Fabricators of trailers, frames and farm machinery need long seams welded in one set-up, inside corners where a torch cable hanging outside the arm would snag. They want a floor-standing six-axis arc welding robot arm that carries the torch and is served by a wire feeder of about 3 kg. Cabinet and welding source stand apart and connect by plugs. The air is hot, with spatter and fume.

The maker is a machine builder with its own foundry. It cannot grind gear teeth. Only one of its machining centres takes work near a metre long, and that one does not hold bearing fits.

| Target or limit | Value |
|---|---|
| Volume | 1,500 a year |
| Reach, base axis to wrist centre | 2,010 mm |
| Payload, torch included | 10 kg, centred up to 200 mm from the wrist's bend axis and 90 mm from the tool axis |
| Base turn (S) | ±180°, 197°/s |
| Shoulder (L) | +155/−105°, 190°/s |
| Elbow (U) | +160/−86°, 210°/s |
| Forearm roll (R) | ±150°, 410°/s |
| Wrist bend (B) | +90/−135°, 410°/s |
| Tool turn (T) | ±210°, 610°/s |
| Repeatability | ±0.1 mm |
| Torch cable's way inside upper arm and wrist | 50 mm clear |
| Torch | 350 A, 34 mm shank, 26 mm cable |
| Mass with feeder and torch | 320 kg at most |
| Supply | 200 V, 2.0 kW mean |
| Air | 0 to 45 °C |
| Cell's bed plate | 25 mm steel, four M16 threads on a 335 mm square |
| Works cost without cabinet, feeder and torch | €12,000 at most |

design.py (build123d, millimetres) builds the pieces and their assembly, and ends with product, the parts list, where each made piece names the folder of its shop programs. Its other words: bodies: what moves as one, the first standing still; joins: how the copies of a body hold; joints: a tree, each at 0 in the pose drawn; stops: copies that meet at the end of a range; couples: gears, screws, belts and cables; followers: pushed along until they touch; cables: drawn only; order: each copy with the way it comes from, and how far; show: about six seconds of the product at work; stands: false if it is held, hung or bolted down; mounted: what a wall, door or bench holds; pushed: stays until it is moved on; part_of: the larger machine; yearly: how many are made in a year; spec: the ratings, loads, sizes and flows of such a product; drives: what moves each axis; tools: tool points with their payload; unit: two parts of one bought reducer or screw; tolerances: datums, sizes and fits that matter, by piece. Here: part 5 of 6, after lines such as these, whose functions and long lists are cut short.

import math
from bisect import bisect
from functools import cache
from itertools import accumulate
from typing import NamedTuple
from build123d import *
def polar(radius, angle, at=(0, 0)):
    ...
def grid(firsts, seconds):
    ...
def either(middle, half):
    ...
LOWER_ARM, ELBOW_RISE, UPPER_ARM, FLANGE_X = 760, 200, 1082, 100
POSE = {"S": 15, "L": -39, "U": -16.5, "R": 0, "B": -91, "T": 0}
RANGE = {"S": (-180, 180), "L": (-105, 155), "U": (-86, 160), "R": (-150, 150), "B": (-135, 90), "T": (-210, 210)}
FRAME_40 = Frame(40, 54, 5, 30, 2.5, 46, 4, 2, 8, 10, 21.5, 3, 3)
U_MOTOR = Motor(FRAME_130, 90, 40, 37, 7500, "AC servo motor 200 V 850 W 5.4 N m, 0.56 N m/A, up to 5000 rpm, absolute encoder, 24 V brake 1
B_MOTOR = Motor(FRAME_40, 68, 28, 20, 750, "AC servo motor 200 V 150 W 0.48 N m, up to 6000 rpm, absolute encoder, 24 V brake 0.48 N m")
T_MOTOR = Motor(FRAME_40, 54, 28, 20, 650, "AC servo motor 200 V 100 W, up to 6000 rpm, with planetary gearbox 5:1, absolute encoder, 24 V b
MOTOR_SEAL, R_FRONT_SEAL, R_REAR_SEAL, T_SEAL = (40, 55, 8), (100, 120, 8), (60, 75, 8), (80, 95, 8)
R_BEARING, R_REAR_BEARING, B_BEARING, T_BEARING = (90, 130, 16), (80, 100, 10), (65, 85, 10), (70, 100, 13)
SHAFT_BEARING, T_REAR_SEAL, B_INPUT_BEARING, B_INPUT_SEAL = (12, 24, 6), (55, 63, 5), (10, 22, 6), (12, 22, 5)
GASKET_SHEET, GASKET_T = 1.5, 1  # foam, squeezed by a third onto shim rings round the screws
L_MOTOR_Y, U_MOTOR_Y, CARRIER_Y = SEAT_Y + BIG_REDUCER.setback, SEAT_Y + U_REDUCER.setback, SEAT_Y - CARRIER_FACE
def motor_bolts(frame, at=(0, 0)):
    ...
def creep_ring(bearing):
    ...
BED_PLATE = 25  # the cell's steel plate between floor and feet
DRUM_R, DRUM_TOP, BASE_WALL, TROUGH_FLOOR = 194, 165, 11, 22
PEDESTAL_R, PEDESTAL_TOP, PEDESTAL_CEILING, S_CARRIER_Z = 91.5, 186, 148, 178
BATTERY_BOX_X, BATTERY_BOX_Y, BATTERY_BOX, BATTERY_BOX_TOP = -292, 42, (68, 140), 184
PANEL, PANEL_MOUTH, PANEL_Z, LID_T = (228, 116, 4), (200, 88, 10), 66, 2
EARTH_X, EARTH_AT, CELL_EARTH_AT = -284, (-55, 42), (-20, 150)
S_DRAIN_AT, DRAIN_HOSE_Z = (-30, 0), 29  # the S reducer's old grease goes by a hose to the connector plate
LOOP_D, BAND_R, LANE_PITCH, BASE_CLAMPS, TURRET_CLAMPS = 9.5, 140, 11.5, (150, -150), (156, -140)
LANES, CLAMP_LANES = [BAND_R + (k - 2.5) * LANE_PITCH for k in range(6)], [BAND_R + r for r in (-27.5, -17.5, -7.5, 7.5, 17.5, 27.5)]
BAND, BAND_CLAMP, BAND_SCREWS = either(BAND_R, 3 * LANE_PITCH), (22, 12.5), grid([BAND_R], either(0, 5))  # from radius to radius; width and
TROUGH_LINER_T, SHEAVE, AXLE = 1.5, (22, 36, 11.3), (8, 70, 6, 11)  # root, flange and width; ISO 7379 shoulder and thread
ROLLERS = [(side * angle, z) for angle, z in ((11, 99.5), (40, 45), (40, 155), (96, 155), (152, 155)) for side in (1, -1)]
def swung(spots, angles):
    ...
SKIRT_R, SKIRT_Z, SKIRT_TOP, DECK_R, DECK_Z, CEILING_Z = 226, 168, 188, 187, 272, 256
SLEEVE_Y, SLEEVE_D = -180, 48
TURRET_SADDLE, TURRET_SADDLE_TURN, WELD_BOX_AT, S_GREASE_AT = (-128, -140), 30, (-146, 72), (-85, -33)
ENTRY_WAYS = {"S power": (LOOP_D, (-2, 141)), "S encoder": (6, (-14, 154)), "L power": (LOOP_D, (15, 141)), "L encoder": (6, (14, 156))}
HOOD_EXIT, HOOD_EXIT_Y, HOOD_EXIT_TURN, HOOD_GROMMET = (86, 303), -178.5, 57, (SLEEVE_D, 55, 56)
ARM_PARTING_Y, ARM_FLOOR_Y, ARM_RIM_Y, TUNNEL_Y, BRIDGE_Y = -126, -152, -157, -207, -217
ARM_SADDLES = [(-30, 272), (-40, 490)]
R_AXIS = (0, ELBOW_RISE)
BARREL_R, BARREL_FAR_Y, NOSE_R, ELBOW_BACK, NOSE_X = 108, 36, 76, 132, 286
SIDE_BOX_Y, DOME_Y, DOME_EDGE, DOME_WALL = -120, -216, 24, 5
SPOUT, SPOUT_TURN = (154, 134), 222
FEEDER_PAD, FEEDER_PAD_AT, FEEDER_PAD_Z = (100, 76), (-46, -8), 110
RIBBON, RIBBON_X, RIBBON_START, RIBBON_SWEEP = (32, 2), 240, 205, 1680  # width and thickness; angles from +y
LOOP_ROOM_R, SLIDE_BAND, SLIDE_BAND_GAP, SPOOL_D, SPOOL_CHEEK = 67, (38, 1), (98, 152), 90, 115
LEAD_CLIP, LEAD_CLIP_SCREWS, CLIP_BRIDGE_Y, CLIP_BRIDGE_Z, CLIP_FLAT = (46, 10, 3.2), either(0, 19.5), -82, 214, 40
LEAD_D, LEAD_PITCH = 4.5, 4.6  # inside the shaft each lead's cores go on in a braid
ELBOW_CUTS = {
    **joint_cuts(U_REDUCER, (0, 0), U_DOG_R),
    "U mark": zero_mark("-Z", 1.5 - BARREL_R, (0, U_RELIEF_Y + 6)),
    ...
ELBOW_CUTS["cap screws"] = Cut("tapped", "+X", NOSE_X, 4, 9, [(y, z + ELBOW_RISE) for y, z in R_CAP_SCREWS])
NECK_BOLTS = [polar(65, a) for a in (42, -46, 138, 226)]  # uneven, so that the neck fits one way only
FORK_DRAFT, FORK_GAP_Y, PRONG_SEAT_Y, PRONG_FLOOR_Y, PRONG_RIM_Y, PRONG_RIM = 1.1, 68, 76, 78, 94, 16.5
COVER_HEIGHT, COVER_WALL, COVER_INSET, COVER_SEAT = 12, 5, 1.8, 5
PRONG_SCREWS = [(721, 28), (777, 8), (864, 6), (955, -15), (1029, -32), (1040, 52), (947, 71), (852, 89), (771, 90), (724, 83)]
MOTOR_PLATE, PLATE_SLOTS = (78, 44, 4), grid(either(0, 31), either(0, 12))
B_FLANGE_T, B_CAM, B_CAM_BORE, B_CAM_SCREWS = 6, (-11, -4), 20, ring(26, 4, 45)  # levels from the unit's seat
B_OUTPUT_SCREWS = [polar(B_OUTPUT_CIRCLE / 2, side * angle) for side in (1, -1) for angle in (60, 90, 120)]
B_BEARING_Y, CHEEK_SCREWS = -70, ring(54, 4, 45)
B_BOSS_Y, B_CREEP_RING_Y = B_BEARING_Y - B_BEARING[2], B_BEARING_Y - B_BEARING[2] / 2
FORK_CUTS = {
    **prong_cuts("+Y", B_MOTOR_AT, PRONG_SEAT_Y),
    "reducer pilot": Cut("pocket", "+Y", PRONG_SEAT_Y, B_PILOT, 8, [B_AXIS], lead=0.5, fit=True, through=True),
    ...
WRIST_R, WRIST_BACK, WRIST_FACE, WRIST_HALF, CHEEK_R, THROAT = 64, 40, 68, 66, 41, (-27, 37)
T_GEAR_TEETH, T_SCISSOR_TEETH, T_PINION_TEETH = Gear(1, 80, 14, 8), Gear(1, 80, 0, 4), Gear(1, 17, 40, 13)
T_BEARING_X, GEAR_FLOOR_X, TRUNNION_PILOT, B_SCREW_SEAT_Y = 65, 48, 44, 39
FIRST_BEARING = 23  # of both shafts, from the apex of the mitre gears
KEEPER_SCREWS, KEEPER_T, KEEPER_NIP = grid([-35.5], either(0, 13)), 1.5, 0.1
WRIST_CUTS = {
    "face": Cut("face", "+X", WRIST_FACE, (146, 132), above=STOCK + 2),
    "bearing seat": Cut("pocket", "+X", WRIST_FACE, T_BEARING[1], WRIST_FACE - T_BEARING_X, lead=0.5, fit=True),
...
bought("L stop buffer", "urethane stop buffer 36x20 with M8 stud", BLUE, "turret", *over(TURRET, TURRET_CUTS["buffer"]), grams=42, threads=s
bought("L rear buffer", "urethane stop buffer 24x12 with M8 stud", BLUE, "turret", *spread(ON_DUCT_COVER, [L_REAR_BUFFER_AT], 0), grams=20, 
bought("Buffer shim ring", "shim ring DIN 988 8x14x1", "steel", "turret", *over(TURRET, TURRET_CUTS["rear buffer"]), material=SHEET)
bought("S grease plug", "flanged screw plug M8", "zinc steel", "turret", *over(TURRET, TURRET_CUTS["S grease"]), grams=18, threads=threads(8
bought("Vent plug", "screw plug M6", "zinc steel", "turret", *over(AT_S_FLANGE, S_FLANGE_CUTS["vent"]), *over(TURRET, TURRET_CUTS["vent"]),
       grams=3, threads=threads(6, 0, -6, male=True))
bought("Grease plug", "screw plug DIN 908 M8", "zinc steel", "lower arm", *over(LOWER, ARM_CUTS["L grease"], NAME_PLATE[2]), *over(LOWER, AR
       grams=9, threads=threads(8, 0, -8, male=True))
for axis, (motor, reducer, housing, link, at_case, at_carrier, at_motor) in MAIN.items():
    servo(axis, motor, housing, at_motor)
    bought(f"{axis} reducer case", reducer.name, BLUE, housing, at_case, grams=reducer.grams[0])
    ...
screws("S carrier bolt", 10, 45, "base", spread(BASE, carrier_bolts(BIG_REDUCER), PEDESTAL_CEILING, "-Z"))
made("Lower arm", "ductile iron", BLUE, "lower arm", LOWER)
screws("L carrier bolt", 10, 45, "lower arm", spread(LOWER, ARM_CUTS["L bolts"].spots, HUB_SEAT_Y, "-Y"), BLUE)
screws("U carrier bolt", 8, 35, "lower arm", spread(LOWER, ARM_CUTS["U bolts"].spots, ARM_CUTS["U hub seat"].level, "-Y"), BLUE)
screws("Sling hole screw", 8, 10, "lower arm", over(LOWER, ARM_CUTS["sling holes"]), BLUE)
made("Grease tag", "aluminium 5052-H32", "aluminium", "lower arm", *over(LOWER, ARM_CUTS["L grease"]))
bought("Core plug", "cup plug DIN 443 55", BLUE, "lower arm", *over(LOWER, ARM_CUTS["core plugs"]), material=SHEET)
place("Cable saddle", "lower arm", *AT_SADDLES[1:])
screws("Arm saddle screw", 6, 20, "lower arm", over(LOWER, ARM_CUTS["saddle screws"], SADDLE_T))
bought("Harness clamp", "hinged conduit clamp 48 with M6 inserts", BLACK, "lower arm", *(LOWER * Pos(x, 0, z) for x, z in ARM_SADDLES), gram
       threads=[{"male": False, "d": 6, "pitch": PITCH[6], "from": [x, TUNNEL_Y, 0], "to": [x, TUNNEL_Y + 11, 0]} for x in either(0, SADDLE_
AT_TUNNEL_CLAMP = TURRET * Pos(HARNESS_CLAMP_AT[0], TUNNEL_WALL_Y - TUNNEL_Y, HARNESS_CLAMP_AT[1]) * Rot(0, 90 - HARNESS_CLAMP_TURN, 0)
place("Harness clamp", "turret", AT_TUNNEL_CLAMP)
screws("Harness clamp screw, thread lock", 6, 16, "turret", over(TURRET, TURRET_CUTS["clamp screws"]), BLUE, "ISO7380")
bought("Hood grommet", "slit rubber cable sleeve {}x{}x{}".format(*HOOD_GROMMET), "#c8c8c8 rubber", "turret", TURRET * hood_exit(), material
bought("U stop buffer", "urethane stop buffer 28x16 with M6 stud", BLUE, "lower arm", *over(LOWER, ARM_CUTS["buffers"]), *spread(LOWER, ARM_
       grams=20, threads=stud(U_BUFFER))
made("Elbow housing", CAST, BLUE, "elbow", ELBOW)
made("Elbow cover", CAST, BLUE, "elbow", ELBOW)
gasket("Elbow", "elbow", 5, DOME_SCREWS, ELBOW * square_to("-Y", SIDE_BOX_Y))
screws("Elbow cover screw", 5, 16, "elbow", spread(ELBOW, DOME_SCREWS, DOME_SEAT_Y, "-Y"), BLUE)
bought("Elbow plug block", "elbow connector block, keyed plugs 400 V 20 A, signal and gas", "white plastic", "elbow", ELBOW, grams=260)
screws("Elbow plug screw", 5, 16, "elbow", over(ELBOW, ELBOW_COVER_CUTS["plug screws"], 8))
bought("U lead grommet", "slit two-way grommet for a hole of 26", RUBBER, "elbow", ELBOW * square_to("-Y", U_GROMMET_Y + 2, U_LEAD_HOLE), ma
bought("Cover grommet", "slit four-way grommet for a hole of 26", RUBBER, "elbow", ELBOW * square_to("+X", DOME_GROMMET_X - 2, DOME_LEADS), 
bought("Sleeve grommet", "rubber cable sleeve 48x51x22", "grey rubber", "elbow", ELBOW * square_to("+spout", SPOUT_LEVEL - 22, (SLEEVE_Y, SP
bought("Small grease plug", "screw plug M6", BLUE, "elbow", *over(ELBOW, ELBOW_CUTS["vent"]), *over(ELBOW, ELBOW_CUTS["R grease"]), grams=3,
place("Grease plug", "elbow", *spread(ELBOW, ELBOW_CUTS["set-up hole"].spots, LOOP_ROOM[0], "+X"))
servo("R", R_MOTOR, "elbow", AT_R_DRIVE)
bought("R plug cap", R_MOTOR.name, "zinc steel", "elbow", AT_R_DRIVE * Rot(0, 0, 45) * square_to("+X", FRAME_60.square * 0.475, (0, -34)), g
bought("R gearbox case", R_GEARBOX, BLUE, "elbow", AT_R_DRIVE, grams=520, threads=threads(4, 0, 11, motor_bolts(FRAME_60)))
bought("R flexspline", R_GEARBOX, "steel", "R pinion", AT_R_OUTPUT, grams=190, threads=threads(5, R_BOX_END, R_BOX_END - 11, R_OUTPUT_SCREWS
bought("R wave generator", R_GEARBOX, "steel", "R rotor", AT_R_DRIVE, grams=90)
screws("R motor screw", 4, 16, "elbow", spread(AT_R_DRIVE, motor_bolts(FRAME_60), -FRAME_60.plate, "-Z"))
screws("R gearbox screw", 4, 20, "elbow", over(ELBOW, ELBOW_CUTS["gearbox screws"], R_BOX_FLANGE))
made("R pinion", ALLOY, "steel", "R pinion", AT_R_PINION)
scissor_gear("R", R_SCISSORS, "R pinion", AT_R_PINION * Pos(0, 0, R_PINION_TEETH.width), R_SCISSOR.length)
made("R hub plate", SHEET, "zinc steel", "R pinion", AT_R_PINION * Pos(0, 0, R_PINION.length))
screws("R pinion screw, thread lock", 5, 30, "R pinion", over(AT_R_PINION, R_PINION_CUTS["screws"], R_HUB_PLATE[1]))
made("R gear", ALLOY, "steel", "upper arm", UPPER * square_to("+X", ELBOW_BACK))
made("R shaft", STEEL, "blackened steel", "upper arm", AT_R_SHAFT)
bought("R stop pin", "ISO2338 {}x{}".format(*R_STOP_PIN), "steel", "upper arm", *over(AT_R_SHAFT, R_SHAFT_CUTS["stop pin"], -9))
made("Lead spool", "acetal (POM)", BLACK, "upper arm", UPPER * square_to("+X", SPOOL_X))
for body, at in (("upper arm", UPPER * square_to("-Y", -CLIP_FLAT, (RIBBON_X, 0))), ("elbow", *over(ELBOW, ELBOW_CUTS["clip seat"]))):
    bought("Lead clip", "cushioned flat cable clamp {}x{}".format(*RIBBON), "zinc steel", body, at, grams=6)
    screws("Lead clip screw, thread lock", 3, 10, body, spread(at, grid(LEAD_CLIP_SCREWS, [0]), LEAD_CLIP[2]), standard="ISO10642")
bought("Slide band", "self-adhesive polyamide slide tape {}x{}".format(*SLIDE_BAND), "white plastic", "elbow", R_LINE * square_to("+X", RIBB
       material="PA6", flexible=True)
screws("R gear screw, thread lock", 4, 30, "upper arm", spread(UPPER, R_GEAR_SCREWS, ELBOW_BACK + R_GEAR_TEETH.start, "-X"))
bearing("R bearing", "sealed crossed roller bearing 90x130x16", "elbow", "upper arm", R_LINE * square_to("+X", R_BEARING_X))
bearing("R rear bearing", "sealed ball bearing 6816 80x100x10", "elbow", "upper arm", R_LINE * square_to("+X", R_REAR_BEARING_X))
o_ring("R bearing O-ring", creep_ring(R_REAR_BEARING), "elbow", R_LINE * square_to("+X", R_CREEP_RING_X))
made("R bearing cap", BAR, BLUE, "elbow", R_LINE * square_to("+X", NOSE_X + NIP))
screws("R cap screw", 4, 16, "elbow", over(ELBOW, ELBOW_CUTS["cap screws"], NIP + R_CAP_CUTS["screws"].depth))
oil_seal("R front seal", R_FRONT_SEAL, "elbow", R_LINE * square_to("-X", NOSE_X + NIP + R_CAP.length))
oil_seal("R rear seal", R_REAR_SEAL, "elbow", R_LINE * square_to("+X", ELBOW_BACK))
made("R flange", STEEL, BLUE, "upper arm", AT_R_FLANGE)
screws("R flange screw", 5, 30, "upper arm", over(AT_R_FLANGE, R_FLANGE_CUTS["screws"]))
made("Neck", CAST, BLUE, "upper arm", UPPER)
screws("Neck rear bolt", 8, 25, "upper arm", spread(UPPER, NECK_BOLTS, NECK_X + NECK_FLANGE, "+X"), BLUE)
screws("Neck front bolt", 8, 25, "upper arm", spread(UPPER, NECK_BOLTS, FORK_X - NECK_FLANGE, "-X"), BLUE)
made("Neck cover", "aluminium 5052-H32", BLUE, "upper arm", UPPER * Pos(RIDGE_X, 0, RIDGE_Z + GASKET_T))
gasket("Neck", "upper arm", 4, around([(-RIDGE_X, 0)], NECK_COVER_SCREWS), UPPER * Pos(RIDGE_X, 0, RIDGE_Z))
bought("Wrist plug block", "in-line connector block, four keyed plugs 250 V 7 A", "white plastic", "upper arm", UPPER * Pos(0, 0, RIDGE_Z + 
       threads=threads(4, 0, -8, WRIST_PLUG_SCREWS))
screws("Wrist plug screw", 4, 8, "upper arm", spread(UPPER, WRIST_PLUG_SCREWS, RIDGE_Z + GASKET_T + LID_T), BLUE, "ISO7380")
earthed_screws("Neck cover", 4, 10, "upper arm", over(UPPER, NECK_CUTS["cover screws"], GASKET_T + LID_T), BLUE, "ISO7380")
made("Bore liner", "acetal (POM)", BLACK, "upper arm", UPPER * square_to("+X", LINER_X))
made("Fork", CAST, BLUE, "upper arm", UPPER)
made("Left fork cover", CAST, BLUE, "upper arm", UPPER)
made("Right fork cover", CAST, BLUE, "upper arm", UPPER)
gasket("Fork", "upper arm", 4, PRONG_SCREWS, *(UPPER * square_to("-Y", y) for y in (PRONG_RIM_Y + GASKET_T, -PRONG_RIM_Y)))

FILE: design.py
screws("Left cover screw", 4, 12, "upper arm", over(UPPER, FORK_CUTS["cover screws +Y"], GASKET_T + COVER_SEAT), BLUE)
screws("Right cover screw", 4, 12, "upper arm", over(UPPER, FORK_CUTS["cover screws -Y"], GASKET_T + COVER_SEAT), BLUE)

# B and T drives
made("Motor plate", PLATE, "zinc steel", "upper arm", AT_B_MOTOR, AT_T_MOTOR)
for axis, motor, at in (("B", B_MOTOR, AT_B_MOTOR), ("T", T_MOTOR, AT_T_MOTOR)):
    servo(axis, motor, "upper arm", at)
    screws(f"{axis} motor screw, thread lock", 4, 10, "upper arm", spread(at, motor_bolts(FRAME_40), -FRAME_40.plate, "-Z"))
    screws(f"{axis} plate screw, thread lock", 4, 10, "upper arm", spread(at, PLATE_SLOTS, MOTOR_PLATE[2]))
bought("T gearhead case", T_MOTOR.name, "steel", "upper arm", AT_T_MOTOR, grams=110)
bought("T gearhead carrier", T_MOTOR.name, "steel", "T gearhead", AT_T_MOTOR, grams=80, threads=end_thread(FRAME_40))
for body, at in AT_PULLEYS.items():
    made("Small pulley", BAR, "aluminium", body, at)
made("T pulley", STEEL, "blackened steel", "T input", AT_T_PULLEY)
for body, at in AT_DISCS.items():
    made("Retaining disc", "stainless steel 304", "steel", body, at)
    screws("Shaft end screw, thread lock", 3, 8, body, [at * Pos(0, 0, WASHER[1])], standard="ISO7380")
BELT_Y = PULLEY_Y + PULLEY_WIDTH - 0.25
bought("B belt", "high-power toothed belt HTD 740-5M-9", RUBBER, "upper arm", UPPER * square_to("-Y", BELT_Y), material="rubber CR", grams=26)
bought("T belt", "high-power toothed belt HTD 690-5M-9", RUBBER, "upper arm", UPPER * square_to("-Y", BELT_WIDTH - BELT_Y), material="rubber CR", grams=23)
B_REDUCER = "flat strain wave reducer size 20, hat type, 80:1, bare unit 90x19 with its crossed roller bearing and output seal"
bought("B flexspline", B_REDUCER, "blackened steel", "upper arm", AT_B_REDUCER, grams=170)
bought("B circular spline", B_REDUCER, "steel", "wrist", WRIST * square_to("+Y", PRONG_SEAT_Y), grams=220, threads=threads(4, B_OUTPUT_FACE, B_OUTPUT_FACE + 8, B_OUTPUT_SCREWS))
bought("B wave generator", B_REDUCER, "steel", "B input", AT_B_REDUCER, grams=80, threads=threads(3, *B_CAM, B_CAM_SCREWS))
AT_B_SHAFT, AT_B_COVER = (AT_B_REDUCER * Pos(0, 0, z) for z in (B_SHAFT_Z, B_COVER_Z))
made("B input shaft", ALLOY, "steel", "B input", AT_B_SHAFT)
screws("Wave generator screw, thread lock", 3, 8, "B input", over(AT_B_SHAFT, B_SHAFT_CUTS["cam screws"]))
bought("B input key", "parallel key DIN 6885 B {}x{}x{}".format(*B_KEY), "steel", "B input", AT_B_SHAFT * square_to("+Z", B_SHAFT.length - B_KEY[2], turn=-90), material=STEEL)
made("B input cover", STEEL, "blackened steel", "upper arm", AT_B_COVER)
B_SHAFT_BEARING = "sealed ball bearing 6900 10x22x6"
bearing("B input bearing", B_SHAFT_BEARING, "upper arm", "B input", AT_B_COVER * Pos(0, 0, B_COVER.length - B_COVER_LIP - B_INPUT_BEARING[2]))
bearing("B input bearing", B_SHAFT_BEARING, "wrist", "B input", AT_B_SHAFT)
oil_seal("B input seal", B_INPUT_SEAL, "upper arm", AT_B_COVER * square_to("-Z", B_INPUT_SEAL[2]))
screws("B ring screw", 3, 16, "upper arm", over(AT_B_COVER, B_COVER_CUTS["screws"]))
screws("B output screw, thread lock", 4, 30, "wrist", spread(WRIST, B_OUTPUT_SCREWS, B_SCREW_SEAT_Y, "-Y"))

# Wrist
made("Wrist body", CAST, BLUE, "wrist", WRIST)
AT_TRUNNION = WRIST * square_to("-Y", TRUNNION.outside[0][1] - WRIST_HALF)
made("Trunnion", STEEL, "blackened steel", "wrist", AT_TRUNNION)
screws("Trunnion screw, thread lock", 4, 20, "wrist", over(AT_TRUNNION, TRUNNION_CUTS["screws"]))
# The reducer's bearing locates the wrist, and the B bearing floats in the near prong.
bearing("B bearing", "sealed ball bearing 6813 65x85x10", "upper arm", "wrist", WRIST * square_to("-Y", B_BEARING_Y))
o_ring("B bearing O-ring", creep_ring(B_BEARING), "upper arm", WRIST * square_to("-Y", B_CREEP_RING_Y))
MATCHED_BEARING = "sealed angular contact ball bearing 7901 12x24x6, 25 degrees, matched for light preload"
AT_FIRST_BEARING, AT_PINION_SPACERS = AT_T_INPUT * Pos(0, 0, FIRST_BEARING), AT_T_PINION * Pos(0, 0, FIRST_BEARING + SHAFT_BEARING[2])
bearing("Input bearing", MATCHED_BEARING, "wrist", "T input", AT_FIRST_BEARING, AT_FIRST_BEARING * Pos(0, 0, SHAFT_BEARING[2]))
bought("Bore snap ring", "flat wire snap ring SB 24", "blackened steel", "wrist", AT_TRUNNION * Pos(0, 0, PAIR_START - BORE_RING[2]), material="spring steel", flexible=True)
made("T input shaft", ALLOY, "steel", "T input", AT_T_INPUT * Pos(0, 0, SHAFT_START))
bought("Shaft key", "parallel key DIN 6885 B {}x{}x{}".format(*KEY), "steel", "T input", *(AT_T_INPUT * Pos(0, 0, SHAFT_START + z) for z in KEY_STARTS), material=STEEL)
made("T pinion shaft", ALLOY, "steel", "T pinion", AT_T_PINION * Pos(0, 0, SHAFT_START))
place("Shaft key", "T pinion", AT_T_PINION * Pos(0, 0, SHAFT_START))
made("Bearing keeper", SHEET, "zinc steel", "wrist", WRIST * square_to("+X", GEAR_FLOOR_X + KEEPER_NIP))
screws("Keeper screw, thread lock", 3, 8, "wrist", over(WRIST, WRIST_CUTS["keeper screws"], KEEPER_NIP + KEEPER_T), standard="ISO7380")
bearing("Pinion bearing", MATCHED_BEARING, "wrist", "T pinion", AT_PINION_SPACERS * Pos(0, 0, SPACER_LENGTH), AT_T_PINION * Pos(0, 0, FIRST_BEARING))
made("Inner spacer", STEEL, "steel", "T pinion", AT_PINION_SPACERS)
made("Outer spacer", STEEL, "steel", "wrist", AT_PINION_SPACERS)
for body, at in (("T input", AT_T_INPUT), ("T pinion", AT_T_PINION)):
    bought("Mitre gear", "hardened mitre gear, lapped in pairs, module 1.5, 20 teeth, bore 12 with keyway", "steel", body, at, material="case-hardening steel 16MnCr5")
    bought("Mitre shim", "shim ring {}x{}x{}".format(*MITRE_SHIM), "steel", body, at * Pos(0, 0, MITRE_BACK), material=SHEET)
for body, at in (("T input", AT_T_INPUT * square_to("-Z", MITRE.start)), ("T pinion", AT_T_PINION * square_to("-Z", MITRE.start)),
                 ("T input", AT_T_PULLEY * Pos(0, 0, T_PULLEY.length - WASHER_RECESS))):
    bought("End washer", "thick washer DIN 7349 M5", "steel", body, at, material=STEEL)
    screws("Hub screw, thread lock", 5, 10, body, [at * Pos(0, 0, END_WASHER[2])], standard="ISO7380")
made("T ring gear", ALLOY, "steel", "tool", TOOL * square_to("+X", T_GEAR_X))

screws("Ring gear screw, thread lock", 3, 12, "tool", over(PLACES["T ring gear"][0], T_GEAR_CUTS["screws"]))
scissor_gear("T", T_SCISSORS, "tool", PLACES["T ring gear"][0] * square_to("-Z", T_GEAR_TEETH.start), T_SCISSOR.length)
bought("Snap ring", "flat wire snap ring SW 55", "blackened steel", "tool", TOOL * square_to("+X", T_GEAR_X + SNAP_GROOVE[1]), material="spring steel", flexible=True)
made("Tool flange", ALLOY, "steel", "tool", AT_TOOL_FLANGE)
bearing("T bearing", "crossed roller bearing 70x100x13", "wrist", "tool", WRIST * square_to("+X", T_BEARING_X))
made("T bearing cap", BAR, BLUE, "wrist", WRIST * square_to("+X", WRIST_FACE + NIP))
screws("T cap screw", 4, 25, "wrist", over(WRIST, WRIST_CUTS["cap screws"], NIP + T_CAP_CUTS["screws"].depth))
oil_seal("T oil seal", T_SEAL, "wrist", WRIST * square_to("-X", WRIST_FACE + NIP + T_CAP.length))
oil_seal("T rear seal", T_REAR_SEAL, "wrist", WRIST * square_to("+X", GEAR_FLOOR_X - T_REAR_SEAL[2]))
place("Small grease plug", "wrist", *over(WRIST, WRIST_CUTS["vent"]), *over(WRIST, WRIST_CUTS["mitre plugs"]), *over(WRIST, WRIST_CUTS["B plugs"]))
bought("Wrist grease plug", "screw plug M6", BLUE, "wrist", *over(WRIST, WRIST_CUTS["nipple"]), grams=5, threads=threads(6, 0, -6, male=True))

# Torch
bought("Tool dowel", "ISO2338 {}x{}".format(*SMALL_DOWEL), "steel", "tool", TOOL * square_to("+X", FLANGE_X - 5, TOOL_DOWEL))
made("Torch adapter", BAR, "aluminium", "tool", AT_ADAPTER)
screws("Adapter screw", 4, 16, "tool", spread(TOOL, ADAPTER_SCREWS, FLANGE_X + ADAPTER_CUTS["screws"].depth, "+X"))
AT_POST_DOWELS = spread(TOOL, POST_DOWELS, POST_Z[0] + SMALL_DOWEL[1] / 2, "-Z")
place("Tool dowel", "tool", AT_POST_DOWELS[0])
bought("Post dowel", "diamond locating pin {}x{}, hardened".format(*SMALL_DOWEL), "steel", "tool", AT_POST_DOWELS[1])
made("Torch clamp", BAR, "aluminium", "tool", TOOL)
screws("Post screw", 6, 20, "tool", over(TOOL, CLAMP_CUTS["post screws"]))
made("Torch clamp cap", BAR, "aluminium", "tool", TOOL)
screws("Clamp screw", 4, 25, "tool", over(TOOL, CLAMP_CAP_CUTS["screws"]))
TORCH = "air-cooled MIG robot torch 350 A with shock sensor"
bought("Shock sensor", TORCH, BLACK, "tool", AT_TORCH, grams=650)
bought("Torch band", TORCH, "chrome", "tool", AT_TORCH * Pos(0, 0, 282), AT_TORCH * Pos(0, 0, 312), grams=25)
bought("Torch nut", TORCH, "brass", "tool", AT_TORCH, grams=50)
bought("Hose ferrule", TORCH, "chrome", "tool", TOOL * square_to("+X", 246, (0, 31)), TOOL * square_to("-X", 350, (0, 34)), grams=8)
bought("Torch cable end", TORCH, BLACK, "tool", AT_TORCH, grams=60)
bought("Torch neck", TORCH, BLACK, "tool", AT_TORCH, grams=70)
bought("Torch insulator", TORCH, BLACK, "tool", AT_INSULATOR, grams=40)
bought("Gas nozzle", TORCH, "zinc steel", "tool", AT_NOZZLE, grams=95)
bought("Contact tip", TORCH, "copper", "tool", AT_NOZZLE, grams=55)

# Wire feeder
made("Feeder bracket", SHEET, "zinc steel", "elbow", ELBOW * Pos(0, 0, FEEDER_PAD_Z))
screws("Bracket screw, thread lock", 6, 12, "elbow", over(ELBOW, ELBOW_CUTS["pad screws"], BRACKET_T))
made("Feeder insulator", "acetal (POM)", "white plastic", "elbow", ELBOW)
screws("Near insulator screw", 6, 16, "elbow", over(ELBOW, INSULATOR_CUTS["near screws"], BRACKET_T))
screws("Far insulator screw", 6, 16, "elbow", over(ELBOW, INSULATOR_CUTS["far screws"], BRACKET_T))
screws("Feeder screw", 6, 20, "elbow", over(ELBOW, INSULATOR_CUTS["feeder screws"], 8))
FEEDER, VALVE = "four-roll MIG feed unit, gear motor 24 V 80 W with encoder", "shielding gas solenoid valve 24 V 5 W"
bought("Feeder frame", FEEDER, "aluminium", "elbow", ELBOW, grams=900)
bought("Feed roll", FEEDER, "steel", "elbow", *spread(ELBOW, FEED_ROLLS, 6, "-Y"), grams=55)  # they turn in use; drawn at rest
bought("Feeder knob", FEEDER, BLACK, "elbow", *spread(ELBOW, grid(FEED_KNOBS, [-3]), 224), grams=30)
bought("Feeder stud", FEEDER, "blackened steel", "elbow", *(at for y, spots in FEEDER_HEADS.items() for at in spread(ELBOW, spots, y, "-Y")), grams=2)
bought("Feeder inlet", FEEDER, BLACK, "elbow", R_LINE * square_to("-X", -134), grams=10)
bought("Feeder motor", FEEDER, "black paint", "elbow", ELBOW * square_to("+Y", 18, (-59, 178)), grams=1200)
bought("Power block", FEEDER, "brass", "elbow", ELBOW, grams=300)
bought("Gas valve", VALVE, "brass", "elbow", ELBOW, grams=170, threads=threads(4, FEEDER_PAD_Z, FEEDER_PAD_Z - 9, VALVE_SCREWS))
bought("Gas valve coil", VALVE, BLACK, "elbow", ELBOW, grams=90)
screws("Valve screw, thread lock", 4, 10, "elbow", spread(ELBOW, VALVE_SCREWS, FEEDER_PAD_Z + BRACKET_T))


# ================================================================ cables

def via(body, *spots):
    return [(body, Vector(point(FRAMES[body], *at))) for at in spots]


def hanging(d, finish, spots):
    """A cable in a smooth curve through its spots."""
    steps = [b - a for (_, a), (_, b) in zip(spots, spots[1:])]
    ways = [steps[0], *(a.normalized() * b.length + b.normalized() * a.length for a, b in zip(steps, steps[1:])), steps[-1]]
    return {"d": d, "finish": finish, "through": [[body, list(at), list(along.normalized())] for (body, at), along in zip(spots, ways)]}


def laid(d, finish, corners):
    """A cable in straight runs, bent round each corner at a little over three diameters."""
    ways = [(b - a).normalized() for (_, a), (_, b) in zip(corners, corners[1:])]
    through = [(*corners[0], ways[0])]
    for (body, at), before, after in zip(corners[1:], ways, ways[1:]):
        reach = 3.2 * d * math.tan(math.radians(before.get_angle(after)) / 2)
        through += [(body, at - before * reach, before), (body, at + after * reach, after)]
    through.append((*corners[-1], ways[-1]))
    return {"d": d, "finish": finish, "through": [[body, list(at), list(along)] for body, at, along in through]}


def straight(body, frame, *levels):
    """Spots along the z of a clamp or grommet."""
    return [(body, Vector(point(frame, 0, 0, z))) for z in levels]


def behind(socket, by=0):
    return point(BASE.inverse() * AT_SOCKETS, *socket, -SOCKET_DEPTH - by)


def loop_band(side, lines):
    """Each line goes from its socket through the base's clamp, along its lane, up round the rollers, back on the shelf, and through the turret's clamp."""
    sign, wrap = (1, -1)[side], (SHEAVE[0] + LOOP_D) / 2
    low, high = TROUGH_FLOOR + TROUGH_LINER_T + LOOP_D / 2, ROLLERS[-1][1] + wrap
    bend, apex, turn = (high - low) / 2, ROLLERS[0][0], sign * ROLLERS[2][0] + POSE["S"] / 2

    def run(lane, start, end, z):
        return [(*polar(lane, start + (end - start) * share), z) for share in (0.15, 0.3, 0.45, 0.6, 0.75)]

    def clamp(lane, angle, along, z):
        return [(*at, z) for at in swung(grid([lane], either(0, 12 * along)), [angle])]

    def u_turn(lane):
        bight = [(lane + 0.8 * out / bend, apex + math.degrees((bend - out - wrap) / lane), up) for out, up in (polar(bend, a) for a in range(-75, 76, 25))]
        return [(*polar(r, sign * angle), low + bend + up) for r, angle, up in [(lane, ROLLERS[2][0], -bend), *bight, (lane, ROLLERS[2][0], bend)]]

    return [hanging(LOOP_D, finish,
                    via("base", behind(socket), behind(socket, GLAND_LENGTH), *head,
                        *clamp(grip, BASE_CLAMPS[side], -sign, low + (BAND_CLAMP[1] - LOOP_D) / 2), *run(lane, turn, BASE_CLAMPS[side], low)[::-1])
                    + via("loop shelf", *u_turn(lane))
                    + via("turret", *run(lane, turn - POSE["S"], TURRET_CLAMPS[side], high),
                          *clamp(grip, TURRET_CLAMPS[side], sign, SKIRT_TOP - BAND_CLAMP[1] / 2), *tail))
            for lane, grip, (finish, socket, head, tail) in zip(LANES, CLAMP_LANES, lines)]


def up_to(lead):
    return [(*ENTRY_WAYS[lead][1], DECK_Z + z) for z in (-4, 18)]


def weld_core(number, head, tail):
    at = WELD_CORES[number]
    return RUBBER, *around([WELD_SOCKET], [at]), head, [*tail, *((*around([WELD_BOX_AT], [at])[0], DECK_Z + z) for z in (-8, GASKET_T + DUCT_COVER_T))]


def plug_of(axis, encoder, before=0):
    motor, _, housing, *_, at = MAIN[axis]
    return [(housing, Vector(point(at * Pos(before, 0, 0), *motor_plug(motor, encoder)[0])))]


def motor_lead(lead):
    """On from the cable entry, and over into the motor's plug."""
    (d, at), axis, encoder = ENTRY_WAYS[lead], lead[0], "encoder" in lead
    plug = plug_of(axis, encoder)
    return laid(d, RUBBER, via("turret", up_to(lead)[-1], (*at, plug[0][1].Z - BED_PLATE - 70 * (axis == "L"))) + plug_of(axis, encoder, 40) + plug)


def tied(cable, *places):
    """A sleeve, and a cable tie round it at some of its spots."""
    planes = [(body, Plane(at, z_dir=along)) for body, at, along in (cable["through"][k] for k in places)]
    return [cable, *(hanging(2, BLACK, [(body, plane.from_local_coords((*polar(cable["d"] / 2 + 1, a), 0))) for a in range(0, 361, 30)]) for body, plane in planes)]


def battery_leads(finish, pin):
    """One pole, from the battery to its board and on to the encoder socket."""
    battery, board = (BASE.inverse() * at * Pos(pin, 0, 0) for at in (AT_BATTERY, AT_BOARD))
    return [laid(2, finish, via("base", point(battery, 0, 0, 54), point(battery, 0, 0, 68), point(board, *BOARD_INLET, 68), point(board, *BOARD_INLET, BOARD[2]))),
            laid(2, finish, via("base", point(board, *BOARD_OUTLET, BOARD[2]), point(board, *BOARD_OUTLET, 75),
                                (BATTERY_BOX_X + pin, 68 + pin, 104), (BATTERY_BOX_X + pin, 68 + pin, PANEL_Z - 14), behind((68 + pin, 14))))]

def wrist_lead(number, window, *tail):
    """Flat from the elbow's plug block through the fixed clip, round the spiral, through the shaft's clip and in at the slit;
    then round, along the channel to the wrist's plug block, and on to the motor."""
    x, half = RIBBON_X + (number - 1.5) * RIBBON[0] / 4, RIBBON[1] / 2
    z, y = grid((31, 31 + LEAD_PITCH), either(0, -LEAD_PITCH / 2))[number]
    inner, outer, slit = SPOOL_D / 2 + half + 0.2, LOOP_ROOM_R - SLIDE_BAND[1] - half - 0.7, CLIP_FLAT + half
    spiral = [(x, *polar(inner + (outer - inner) * a / RIBBON_SWEEP, RIBBON_START + a, R_AXIS)) for a in range(RIBBON_SWEEP, 0, -30)]
    fixed = [(x, SIDE_BOX_Y, 187), (x, -102, 188), (x, -88, 195), *((x, CLIP_BRIDGE_Y - half, CLIP_BRIDGE_Z + s) for s in (-9, -5, 5, 13)), (x, -78, 237), (x, -58, 252), (x, -30, 261)]
    moving = [*(polar(inner, a) for a in (RIBBON_START + 10, RIBBON_START - 3)), *grid([-slit], (-7, -5, 5, 7)),
              *(polar(inner, a) for a in (160, 154, 140, 125)), (-18, slit), (-13, slit - 1)]
    return [hanging(RIBBON[1], RUBBER, via("elbow", *fixed, *spiral) + via("upper arm", *((x, *at) for at in moving))),
            hanging(LEAD_D, RUBBER, via("upper arm", (x, *moving[-1]), (x, -11.5, slit - 1.3), *window,
                                        *((along, y, z) for along in (300, 320, 352)), (400, y, z + 6), (500, y, z + 21), (WRIST_PLUG_X[0], y, z + 23))),
            laid(LEAD_D, RUBBER, via("upper arm", (WRIST_PLUG_X[1], *tail[0][1:]), *tail))]


HOSE, EARTH, SLEEVE = "#2f78d0 plastic", "green plastic", "#bcb8b6 fabric"
U_PLUG_Y, U_ENCODER_Y = U_MOTOR_Y + U_MOTOR.stator - 3, U_MOTOR_Y - motor_plug(U_MOTOR, True)[0][2]
SADDLE_Y, SADDLE_Z = BRIDGE_Y - WELD_CABLE_D / 2, DECK_Z + GASKET_T + DUCT_COVER_T + WELD_CABLE_D / 2
# Supplies, all from the cabinet but the battery:
#   servo amplifiers, 200 V three-phase, peak S 42 A, L 42 A, U 20 A, R 6 A, B 5 A, T 3 A, and earth: power socket
#   brake outputs, 24 V 2.6 A in all: power socket
#   encoder supply, 5 V 1 A, and six serial lines: encoder socket
#   encoder backup, 3.6 V 0.2 mA: battery, battery board, back of the encoder socket
#   feeder 24 V 3.5 A, gas valve 24 V 0.2 A, shock sensor contact: user socket
#   welding source, 350 A: welding socket, and three H01N2-E cores of 25 mm2, which the sheaves hold apart: 4.7 A/mm2 and 40 W/m, about 75 C in air of 45 C
# The S and L power lines run unbroken to their motors' plugs. The other motors' lines, the encoder line and the user line pass the arm plug block,
# where the S and L encoder leads branch off, and the sleeve to the elbow plug block (U, R, B, T). S and L have cores of 2.5 mm2, U of 1.5.
# Earth lines of 10 and 16 mm2 bond base and turret to the power socket, and the cell's earth has its own screw above the connector plate.
# Each motor's power lead carries its brake pair, and the earth that bonds the casting under it. B and T unplug under the neck cover.
# The shock sensor's pair runs in the torch cable. It and the cabinet's stop buttons open the servo contactors, and the brakes close.
# Shielding gas goes from a gas port through the arm and elbow plug blocks, the valve, the power block and the torch cable; the second line is spare. Hoses are drawn solid
# Plug blocks come out with their covers; the hand's length of spare lead behind each is left out
CABLES = [
    # Through the base
    laid(7, EARTH, via("base", behind((EARTH_AT[0], -12)), (EARTH_X - 4, EARTH_AT[0], PANEL_Z + 12), (EARTH_X - 4, EARTH_AT[0], EARTH_AT[1] + 6))),
    laid(8, "white plastic", via("base", (*S_DRAIN_AT, PEDESTAL_CEILING - 4), (*S_DRAIN_AT, DRAIN_HOSE_Z), (-125, 0, DRAIN_HOSE_Z), (-170, 0, 50),
                                 behind(GREASE_PORT, 51), behind(GREASE_PORT))),
    *loop_band(0, [
        (RUBBER, (-14, -22), [(-229, 2, 60), (-143, 11, 32)], [(-118, 3, 181), (-157, -55, 189), (-153, -105, 202), (-93, -160, 210)]),  # U power
        (RUBBER, (4, -22), [(-217, 2, 69), (-148, 19, 38)], [(-140, -7, 182), (-162, -50, 197), (-139, -112, 214), (-93, -160, 222)]),  # R, B and T power
        (RUBBER, USER_SOCKET, [(-248, 7, 42), (-156, 25, 30)], [(-146, 5, 187), (-165, -44, 206), (-136, -97, 218), (-93, -160, 234)]),  # feeder, valve and shock sensor
        (RUBBER, (52, 22), [(-275, 51, 44), (-150, 44, 30)], [(-158, 5, 184), (-172, -59, 197), (-154, -125, 201), (-93, -172, 210)]),  # encoders
        (HOSE, GAS_PORTS[0], [(-246, 43, 80), (-159, 50, 33)], [(-168, 2, 193), (-175, -53, 206), (-146, -128, 213), (-93, -172, 222)]),
        (HOSE, GAS_PORTS[1], [(-217, 43, 52), (-169, 55, 33)], [(-175, 7, 200), (-178, -61, 217), (-145, -128, 229), (-93, -172, 234)]),
    ]),
    *loop_band(1, [
        (RUBBER, (-28, -22), [(-204, -5, 40), (-151, -8, 29)], [(-121, -15, 190), (-116, 51, 199), (-93, 86, 194), (-14, 133, 221), *up_to("L power")]),
        (RUBBER, (-42, -22), [(-228, -29, 59), (-159, -15, 36)], [(-124, -29, 195), (-125, 26, 209), (-96, 86, 209), (-19, 136, 232), *up_to("S power")]),
        (EARTH, (-72, -22), [(-223, -37, 68), (-154, -28, 34)], [(-128, -48, 195), (-161, -8, 217), (-187, 23, 200), (-192, 28, 193)]),
        weld_core(2, [(-246, -54, 53), (-156, -41, 32)], [(-141, -32, 218), (-142, 49, 227), (-141, 63, 242)]),  # three of 25 mm2
        weld_core(0, [(-241, -56, 30), (-166, -46, 29)], [(-148, -46, 195), (-150, -32, 200), (-147, 68, 234)]),
        weld_core(1, [(-216, -50, 39), (-169, -56, 32)], [(-158, -32, 210), (-161, -18, 208), (-163, 46, 216)]),
    ]),
    *battery_leads("red plastic", 0), *battery_leads(BLACK, 2.5),
    # On the turret
    hanging(6, RUBBER, via("turret", (-84, -152, 236), (-114, -78, 230), (-131, -4, 221), (-101, 77, 219), (-16, 147, 237), *up_to("L encoder"))),
    hanging(6, RUBBER, via("turret", (-84, -152, 245), (-114, -79, 238), (-133, 5, 239), (-102, 86, 236), (-31, 145, 242), *up_to("S encoder"))),
    *map(motor_lead, ENTRY_WAYS),
    # The sleeved harness: U, R, B and T leads, user conductors and both gas hoses, loose in the sleeve.
    # It is clamped in the turret and twice on the arm, and bows away from shoulder and elbow: 473 and 479 long where the joints draw its ends at most 448 and 461 apart
    *tied(hanging(SLEEVE_D, SLEEVE,
                  straight("turret", AT_TUNNEL_CLAMP * Pos(0, SLEEVE_Y, 0), -26, -11, 11) + via("turret", (36, HOOD_EXIT_Y, 248))
                  + straight("turret", TURRET * hood_exit(), 8, 34, HOOD_GROMMET[2] + 3) + via("turret", (135, -196, 376), (149, -232, 444), (132, -240, 520))
                  + via("lower arm", (2, -204, 138), *((x, SLEEVE_Y, z + s) for x, z in ARM_SADDLES for s in (-16, 16)),
                        (-40, -227, 622), (-17, -249, 681), (16, -247, 739), (52, -225, 782))
                  + via("elbow", (SPOUT[0] - 22, SLEEVE_Y, SPOUT[1] - 20), (SPOUT[0], SLEEVE_Y, SPOUT[1]), (195, SLEEVE_Y, 171))), 6, 8),
    # The welding cable outside
    hanging(WELD_CABLE_D, "#35333a rubber",
            via("turret", WELD_GLAND_AT, Vector(WELD_GLAND_AT) - Y * 18, (-168, -20, 299), (-170, -76, 292),
                *((*polar(s, TURRET_SADDLE_TURN - 90, TURRET_SADDLE), SADDLE_Z) for s in (-18, -11, 11, 18)),
                (-86, -207, 292), (-52, -238, 272), (-12, -244, 238), (39, -244, 217), (90, -244, 236), (126, -247, 288), (147, -258, 378), (155, -275, 466), (131, -274, 534))
            + via("lower arm", (1, -244, 139), *((x, SADDLE_Y, z + s) for x, z in ARM_SADDLES for s in (-18, -11, 11, 18)), (-41, -243, 564), (-51, -264, 624), (-68, -255, 708))
            + via("elbow", (-112, -178, 21), (-112, -125, 80), (-80, -90, 134), (-25, -62, 163), (22, -54, 172))),
    # On the elbow
    laid(8, RUBBER, via("elbow", (212, SIDE_BOX_Y, 168), (212, -73, 168), (212, -31, 130), (212, -22, 98), (157, -14, 85), (157, U_PLUG_Y + 35, 85),
                        (70, U_PLUG_Y + 35, 0), (70, U_PLUG_Y, 0))),
    laid(6, RUBBER, via("elbow", (226, SIDE_BOX_Y, 168), (226, -73, 168), (226, -31, 130), (226, -10, 102), (165, 0, 77), (165, U_ENCODER_Y, 77),
                        (110, U_ENCODER_Y, 0)) + plug_of("U", True)),
    laid(6, RUBBER, via("elbow", (197, -141, 231), (130, -141, 231), (78, -136, 240), (78, -101, 255))),
    laid(6, RUBBER, via("elbow", (197, -151, 231), (130, -151, 231), (38, -122, 236), (38, -93, 247))),
    laid(6, RUBBER, via("elbow", (197, -141, 221), (120, -141, 221), (62, -75, 172), (46, 60, 160), (-36, 80, 178))),
    laid(6, RUBBER, via("elbow", (197, -151, 221), (112, -151, 221), (52, -70, 150), (24, 56, 132), (-124, 56, 99), (-124, -4, 99))),
    laid(6, RUBBER, via("elbow", (-122, -46, 99), (-122, -70, 99), (-90, -56, 160), (-20, -34, 160), (8, -30, 192))),
    laid(3, RUBBER, via("elbow", (-154, -4, 122), (-154, 70, 122), (-110, 80, 178), (-82, 80, 178))),
    # To the wrist motors
    *wrist_lead(0, [(230, -2, 37), (237, 6, 33), (268, 9, 29)], (734, 3, 54), (734, 30, 54), (749, 46, 56)),  # B power
    *wrist_lead(1, [(238, -3, 37), (246, 4, 33), (268, 4, 30)], (732, -3, 54), (737, -24, 55), (749, -32, 58)),  # B encoder
    *wrist_lead(2, [(247, -1, 38), (256, 6, 36), (281, 6, 35)], (740, 3, 60), (740, -49, 70), (793, -49, 66), (793, 26, 64), (803, 40, 62)),  # T encoder
    *wrist_lead(3, [(254, -4, 38), (261, 2, 36), (282, 1, 35)], (734, -3, 60), (734, -55, 68), (795, -55, 58), (795, -36, 56), (803, -22, 56)),  # T power
    # The torch cable, with wire, current, gas and the shock sensor's pair, and the gas hose round the sensor
    hanging(26, RUBBER, via("elbow", (34, 0, ELBOW_RISE), (ELBOW_BACK, 0, ELBOW_RISE))
            + via("upper arm", (400, 0, 0), (700, 0, 0), (780, 0, -2), (870, 0, 8), (950, 0, 28), (1010, 0, 32), (1062, 0, 4))
            + via("wrist", (52, 0, 4)) + via("tool", (FLANGE_X, 0, 1), (118, 0, 0))),
    hanging(8, RUBBER, via("tool", (246, 0, 31), (260, 0, 31), (300, 0, 37), (336, 0, 34), (350, 0, 34))),
    hanging(4, "#9aa040 plastic", via("tool", (119, 0, 16), (140, 0, 26), (165, 6, 31), (200, 12, 33), (226, 12, 33), (238, 8, 31))),
]


# ================================================================ order of assembly

def named(*names):
    """The copies of pieces; a name that ends in its number is one copy."""
    return [copy for name in names for copy in ([f"{name}-{k + 1}" for k in range(len(PLACES[name]))] if name in PLACES else [name])]


def put(*names, frm=None, travel=60, **more):
    return {"put": named(*names), **({"from": frm, "travel": travel} if frm else {}), **more}


def lay(name, *others, travel=40, sign=1):
    """Puts pieces on along the z of the first."""
    piece, _, number = named(name)[0].rpartition("-")
    return put(name, *others, frm=way(PLACES[piece][int(number) - 1], 0, 0, sign), travel=SCREWS[piece][2] + 2 if piece in SCREWS else travel)


def group(name, *steps):
    return {"group": name, "steps": list(steps)}


def rings(name, number=1):
    return f"{name} outer ring-{number}", f"{name} inner ring-{number}"


def motor_parts(axis):
    return [f"{axis} {part}" for part in ("motor stator", "motor rotor", "brake", "encoder")]


def reducer_steps(axis):
    parts = [f"{axis} {part}" for part in ("reducer case", "reducer carrier", "cycloid disc", "main bearing")]
    return [group(f"{axis} reducer", put(*parts), put(f"{axis} case O-ring", f"{axis} carrier O-ring", in_place="opened")),
            lay(f"{axis} dowel-1"), put(f"@{axis} reducer", frm=way(MAIN[axis][4], 0, 0, 1), travel=140), lay(f"{axis} case bolt")]


def motor_steps(axis):
    out = way(MAIN[axis][6], 0, 0, -1)
    arrive = {"path": [[0, 0, 80], way(TURRET, -220, 220, 0)]} if axis == "S" else {"frm": out, "travel": 200}
    return [lay(f"{axis} oil seal", sign=-1), group(f"{axis} motor", put(*motor_parts(axis)), lay(f"{axis} input gear", travel=60), lay(f"{axis} input gear screw, thread lock")),
            put(f"@{axis} motor", **arrive), lay(f"{axis} motor bolt")]


def roller_steps(number):
    sheaves = named("Cable sheave")[len(LANES) * (number - 1):len(LANES) * number]
    return [group(f"roller {number}", put(f"Roller axle, thread lock-{number}"), *(lay(copy, sign=-1, travel=85) for copy in sheaves[::-1])),
            put(f"@roller {number}", frm=way(AT_AXLES[number - 1], 0, 0, 1), travel=15)]

def hanger_steps(number):
    inward = way(AT_HANGERS[number - 1], -24, (-13, -18)[number - 1], 0)
    pair = named("Band clamp screw, thread lock")[2 + 2 * number:4 + 2 * number]
    return [group(f"hanger {number}", put(f"Band hanger-{number}"), lay(f"Band clamp-{number + 2}"), lay(*pair)), put(f"@hanger {number}", path=[inward, [0, 0, -60]])]


def clip_steps(number):
    return [lay(f"Lead clip-{number}", travel=50), lay(*named("Lead clip screw, thread lock")[2 * number - 2:2 * number])]


def retain(body):
    number = list(AT_DISCS).index(body) + 1
    return [lay(f"Retaining disc-{number}"), lay(f"Shaft end screw, thread lock-{number}")]


def scissor_steps(axis):
    out = way(PLACES[f"{axis} scissor gear"][0], 0, 0, 1)
    return [put(f"{axis} scissor spring", frm=out), group(f"{axis} scissor", put(f"{axis} scissor gear"), lay(f"{axis} scissor pin")), put(f"@{axis} scissor", frm=out)]


def neck_bolts(name, along):
    return [put(copy, path=[way(UPPER, along, 0, 0), way(UPPER, 0, y, 0)]) for copy, (y, _) in zip(named(name), NECK_BOLTS)]


def clamp_hub(number):
    return [lay(f"End washer-{number}", travel=12), lay(f"Hub screw, thread lock-{number}")]


FORWARD, BACKWARD, NEAR, FAR, OUTWARD = way(UPPER, 1, 0, 0), way(UPPER, -1, 0, 0), way(UPPER, 0, -1, 0), way(UPPER, 0, 1, 0), way(WRIST, 1, 0, 0)
# The base stands on an open trestle until the robot is anchored. Liquid gasket closes the S motor flange, the R gearbox, both bearing caps,
# the trunnion and both ends of the neck, and sealant the plugs; neither is drawn
ORDER = [
    put("Base"), lay("Name plate"), lay("Name plate screw"), lay("Earth lug-1", "Earth lug-2", travel=60), lay("Earth screw-1", "Earth screw-2"), lay("Drain fitting", travel=170),
    put("Hose grommet", path=[[15, 0, 0], [0, 0, -45]]),
    lay("S stop slider", "S stop buffer", travel=80), lay("S stop bolt, thread lock"),
    lay("Trough liner", travel=180), lay("Band clamp-1", "Band clamp-2", travel=180), lay(*named("Band clamp screw, thread lock")[:4]),
    # The bands are laid round the rollers while the drum hangs over the base.
    group("loop drum", put("Loop drum"), lay(*rings("Loop bearing"), sign=-1, travel=140), *(step for k in range(len(ROLLERS)) for step in roller_steps(k + 1))),
    put("@loop drum", frm=[0, 0, 1], travel=170), put("Skirt seal", in_place="opened"),
    group("turret", put("Turret"), lay("S motor flange", sign=-1, travel=130), lay("S flange screw"), *reducer_steps("S"),
          *hanger_steps(1), *hanger_steps(2), lay("Hanger screw, thread lock"), lay("Earth lug-3", travel=100), lay("Earth screw-3")),
    lay("S dowel-2"), put("@turret", frm=[0, 0, 1]), lay("S carrier bolt"),
    *motor_steps("S"), *reducer_steps("L"), *motor_steps("L"),
    lay("S grease plug"), lay("Vent plug-1", travel=20), lay("Vent plug-2"), lay("L stop buffer"), lay("Zero tag"), lay("Tag screw"), lay("Spare hole screw"),
    group("lower arm", put("Lower arm"), lay("L dowel-2", "U dowel-2")),
    put("@lower arm", frm=NEAR), lay("L carrier bolt"), lay("Sling hole screw"), lay("Grease tag"), lay("Core plug"), lay("U stop buffer-1"), lay("U stop buffer-2"),
    group("elbow", put("Elbow housing"), *reducer_steps("U"), *motor_steps("U"),
          group("R spindle", put("R shaft"), lay("Lead spool", sign=-1, travel=90), lay("R stop pin"), *clip_steps(1),
                lay(*rings("R bearing")), lay(*rings("R rear bearing"), sign=-1), lay("R gear", sign=-1), lay("R gear screw, thread lock")),
          put("Slide band", in_place="wound"), put("R bearing O-ring", in_place="opened"), put("@R spindle", frm=FORWARD, travel=170), *clip_steps(2),
          lay("R bearing cap"), lay("R cap screw"), lay("R front seal", sign=-1), lay("R rear seal", sign=-1),
          lay("R flange"), lay("R flange screw"),
          group("R gearbox", put("R gearbox case", "R flexspline"), lay("R pinion"), *scissor_steps("R"), lay("R hub plate"), lay("R pinion screw, thread lock")),
          put("@R gearbox", frm=BACKWARD), lay("R gearbox screw"), put("Grease plug-3", path=[way(ELBOW, 20, 0, 0), way(ELBOW, 0, -60, 0)]),  # once the set-up pin is out
          group("R motor", put(*motor_parts("R"), "R plug cap"), lay("R wave generator"), *retain("R rotor")), put("@R motor", frm=BACKWARD), lay("R motor screw")),
    put("@elbow", frm=FAR), lay("U carrier bolt"), lay("Grease plug-1", "Grease plug-2"), lay(*named("Small grease plug")[:3]),
    group("fork", put("Fork"),
          group("wrist", put("Wrist body"),
                group("pinion", put("T pinion shaft"), lay(*rings("Pinion bearing"), sign=-1), lay("Inner spacer", sign=-1), lay("Outer spacer", sign=-1),
                      lay(*rings("Pinion bearing", 2), sign=-1), lay("Mitre shim-2", sign=-1), put("Shaft key-3", frm=way(AT_T_PINION, 0, 1, 0))),
                put("@pinion", frm=OUTWARD, travel=70), lay("T rear seal"), lay("Bearing keeper"), lay("Keeper screw, thread lock"),
                *(put(copy, path=[way(WRIST, -17, 0, 0), way(WRIST, 0, -50, 0)]) for copy in ("Mitre gear-2", "End washer-2", "Hub screw, thread lock-2")),
                group("flange", put("Tool flange"), lay(*rings("T bearing"), sign=-1), lay("T ring gear", sign=-1), lay("Ring gear screw, thread lock"),
                      *scissor_steps("T"), put("Snap ring", in_place="opened")),
                put("@flange", frm=OUTWARD), lay("T bearing cap"), lay("T cap screw"), lay("T oil seal", sign=-1), lay("Wrist grease plug"),
                lay("Small grease plug-4"), lay(*named("Small grease plug")[4:])),
          put("@wrist", frm=FORWARD, travel=130),
          lay("B flexspline", "B circular spline"),
          group("B input", put("B input cover"), lay(*rings("B input bearing"), sign=-1), lay("B input seal"),
                group("B shaft", put("B input shaft"), lay("B wave generator"), lay("Wave generator screw, thread lock"), lay(*rings("B input bearing", 2), sign=-1)),
                put("@B shaft", frm=NEAR), put("B input key", frm=FORWARD)),
          put("@B input", frm=FAR), lay("B ring screw"), put("B output screw, thread lock", frm=NEAR, travel=170), put("B bearing O-ring", in_place="opened"),
          group("trunnion", put("Trunnion"), lay(*rings("B bearing"), sign=-1),
                lay(*rings("Input bearing", 2), sign=-1), lay(*rings("Input bearing"), sign=-1), put("Bore snap ring", in_place="opened"), lay("T input shaft"),
                lay("Mitre shim-1", sign=-1), put("Shaft key-1", path=[way(AT_T_INPUT, 0, 3, 0), way(AT_T_INPUT, 0, 0, -30)]), lay("Mitre gear-1", sign=-1), *clamp_hub(1),
                put("Shaft key-2", frm=way(AT_T_INPUT, 0, 1, 0))),
          put("@trunnion", frm=NEAR), lay("Trunnion screw, thread lock"),
          group("B motor", put(*motor_parts("B")), lay("Motor plate-1"), lay("B motor screw, thread lock")), put("@B motor", frm=FAR, travel=150), lay("B plate screw, thread lock"),
          group("T motor", put(*motor_parts("T"), "T gearhead case", "T gearhead carrier"), lay("Motor plate-2"), lay("T motor screw, thread lock")),
          put("@T motor", frm=NEAR, travel=160), lay("T plate screw, thread lock"),
          lay("Small pulley-1", "Small pulley-3"), put("B belt", frm=FAR), *retain("B rotor"), *retain("B input"),
          lay("Small pulley-2", "T pulley"), put("T belt", frm=NEAR), *retain("T gearhead"), *clamp_hub(3)),
    lay("Bore liner", travel=200), put("Neck", frm=FORWARD, travel=400), *neck_bolts("Neck rear bolt", 28),
    put("@fork", frm=FORWARD), *neck_bolts("Neck front bolt", -28),
    put("Fork gasket-1", frm=FAR), put(*named("Fork shim ring")[:len(PRONG_SCREWS)], frm=FAR), put("Left fork cover", frm=FAR), lay("Left cover screw"),
    put("Fork gasket-2", frm=NEAR), put(*named("Fork shim ring")[len(PRONG_SCREWS):], frm=NEAR), put("Right fork cover", frm=NEAR), lay("Right cover screw"),
    group("neck cover", put("Neck cover"), lay("Wrist plug block", sign=-1), lay("Wrist plug screw")),
    lay("Neck gasket"), lay("Neck shim ring"), put("@neck cover", frm=way(UPPER, 0, 0, 1)), lay("M4 contact washer"), lay("Neck cover screw"),
    group("elbow cover", put("Elbow cover"), lay("Sleeve grommet"), put("Elbow plug block", frm=FAR, travel=100), lay("Elbow plug screw")),
    lay("Elbow gasket", travel=100), lay("Elbow shim ring"), put("@elbow cover", frm=NEAR, travel=100), lay("Elbow cover screw"),
    lay("U lead grommet", sign=-1), lay("Cover grommet", sign=-1),
    put("Harness clamp-3", path=[way(TURRET, 0, 11.5, 0), way(TURRET, -16, 0, -2.7), way(TURRET, -29, 0, 0), [0, 0, 100]]),
    lay("Harness clamp screw, thread lock"), lay("Hood grommet", travel=60),
    lay("Cable entry"), lay("Cable entry screw"), lay("Duct gasket"), lay("Duct shim ring", "Buffer shim ring"),
    group("duct cover", put("Duct cover"), lay("Saddle nut", "Terminal box nut"),
          lay("Arm plug block", sign=-1), lay("Arm plug screw"), lay("Weld terminal box", "Weld gland"), lay("Terminal box screw")),
    put("@duct cover", frm=[0, 0, 1], travel=80), lay("M5 contact washer-2"), lay("Duct cover screw"), lay("L rear buffer"),
    *(put(copy, path=[way(LOWER, 0, 0, along), way(LOWER, 0, -80, 0)]) for copy, along in zip(named("Harness clamp"), (-42, 38))),
    lay("Cable saddle-1"), put("Turret saddle screw", path=[[0, 0, 35], way(TURRET, -100, -300, 0)]), lay("Cable saddle-2", "Cable saddle-3"), lay("Arm saddle screw"),
    lay("Panel gasket"), lay("Panel shim ring"), lay("Connector plate"), lay("M5 contact washer-1"), lay("Connector plate screw"),
    lay("Encoder socket", "Power socket", "User socket", "Welding socket", "Gas port", "Grease port"), lay("Socket screw"),
    group("battery lid", put("Battery lid"), lay("Standoff", sign=-1), lay("Battery board", "Encoder battery"), lay("Board screw")),
    lay("Lid gasket"), lay("Lid shim ring"), put("@battery lid", frm=[0, 0, 1], travel=70), lay("Battery lid screw"),
    lay("Feeder bracket"), lay("Bracket screw, thread lock"), lay("Gas valve", "Gas valve coil", sign=-1), lay("Valve screw, thread lock"),
    lay("Feeder insulator"), lay("Near insulator screw"), lay("Far insulator screw"),
    put("Feeder frame", "Feed roll", "Feeder knob", "Feeder stud", "Feeder inlet", "Feeder motor", "Power block", frm=BACKWARD, travel=200), lay("Feeder screw"),
    group("adapter", put("Torch adapter"), lay("Tool dowel-1", sign=-1), lay("Tool dowel-2", "Post dowel")), put("@adapter", frm=OUTWARD), lay("Adapter screw"),
    put("Torch clamp", frm=way(TOOL, 0, 0, -1)), lay("Post screw"),
    lay("Shock sensor", "Torch band", "Torch nut", "Hose ferrule", "Torch cable end", "Torch neck", "Torch insulator", "Gas nozzle", "Contact tip", travel=120),
    put("Torch clamp cap", frm=NEAR), lay("Clamp screw"),
    *(put(*named(name)[k::2], path=[[0, 0, 55], [0, y, 0]]) for name in ("Anchor washer", "Anchor bolt") for k, y in enumerate(either(0, 200))),
]


def hinge(name, on_body, moves, frame, axis=(0, 0, 1)):
    limits = {"range": [end - POSE[name] for end in RANGE[name]]} if name in RANGE else {}
    return {"name": name, "type": "hinge", "on": on_body, "moves": moves, "at": point(frame, 0, 0, 0), "axis": way(frame, *axis), **limits}


def held_close(cuts, datum, *faces, finer=()):
    """Every fitting bore of a casting is H7, or H6 if finer, measured from the face that it seats on. The faces listed are held to 0.05."""
    def skin(cut):
        return point(square_to(cut.side, cut.level, cut.spots[0]), cut.size / 2, 0, -(cut.depth + cut.lead) / 2)

    bores = [{"at": skin(cut), "size": "H6" if name in finer else "H7", "position": 0.08 if cut.kind == "drilled" else 0.07, "ra": 1.6}
             for name, cut in cuts.items() if cut.fit]
    return {"general": "ISO 2768-mK", "datums": [datum], "features": [*bores, *({"at": at, "place": 0.05} for at in faces)]}


def shoulder(steps, number):
    """A point on the face before that step of a turned piece."""
    sizes = [d for d, _ in steps[max(number - 1, 0):number + 1]]
    return [max(max(sizes) / 2 - 1.5, sum(sizes) / 4), 0, sum(length for _, length in steps[:number])]


def faces_held(piece, outside, inside=()):
    return held_close({}, *(shoulder(piece.outside, k) for k in outside), *(shoulder(piece.inside, k) for k in inside))


def copies(name, shape=None):
    return [at * (make_screw(*SCREWS[name]) if shape is None else shape) for at in PLACES[name]]
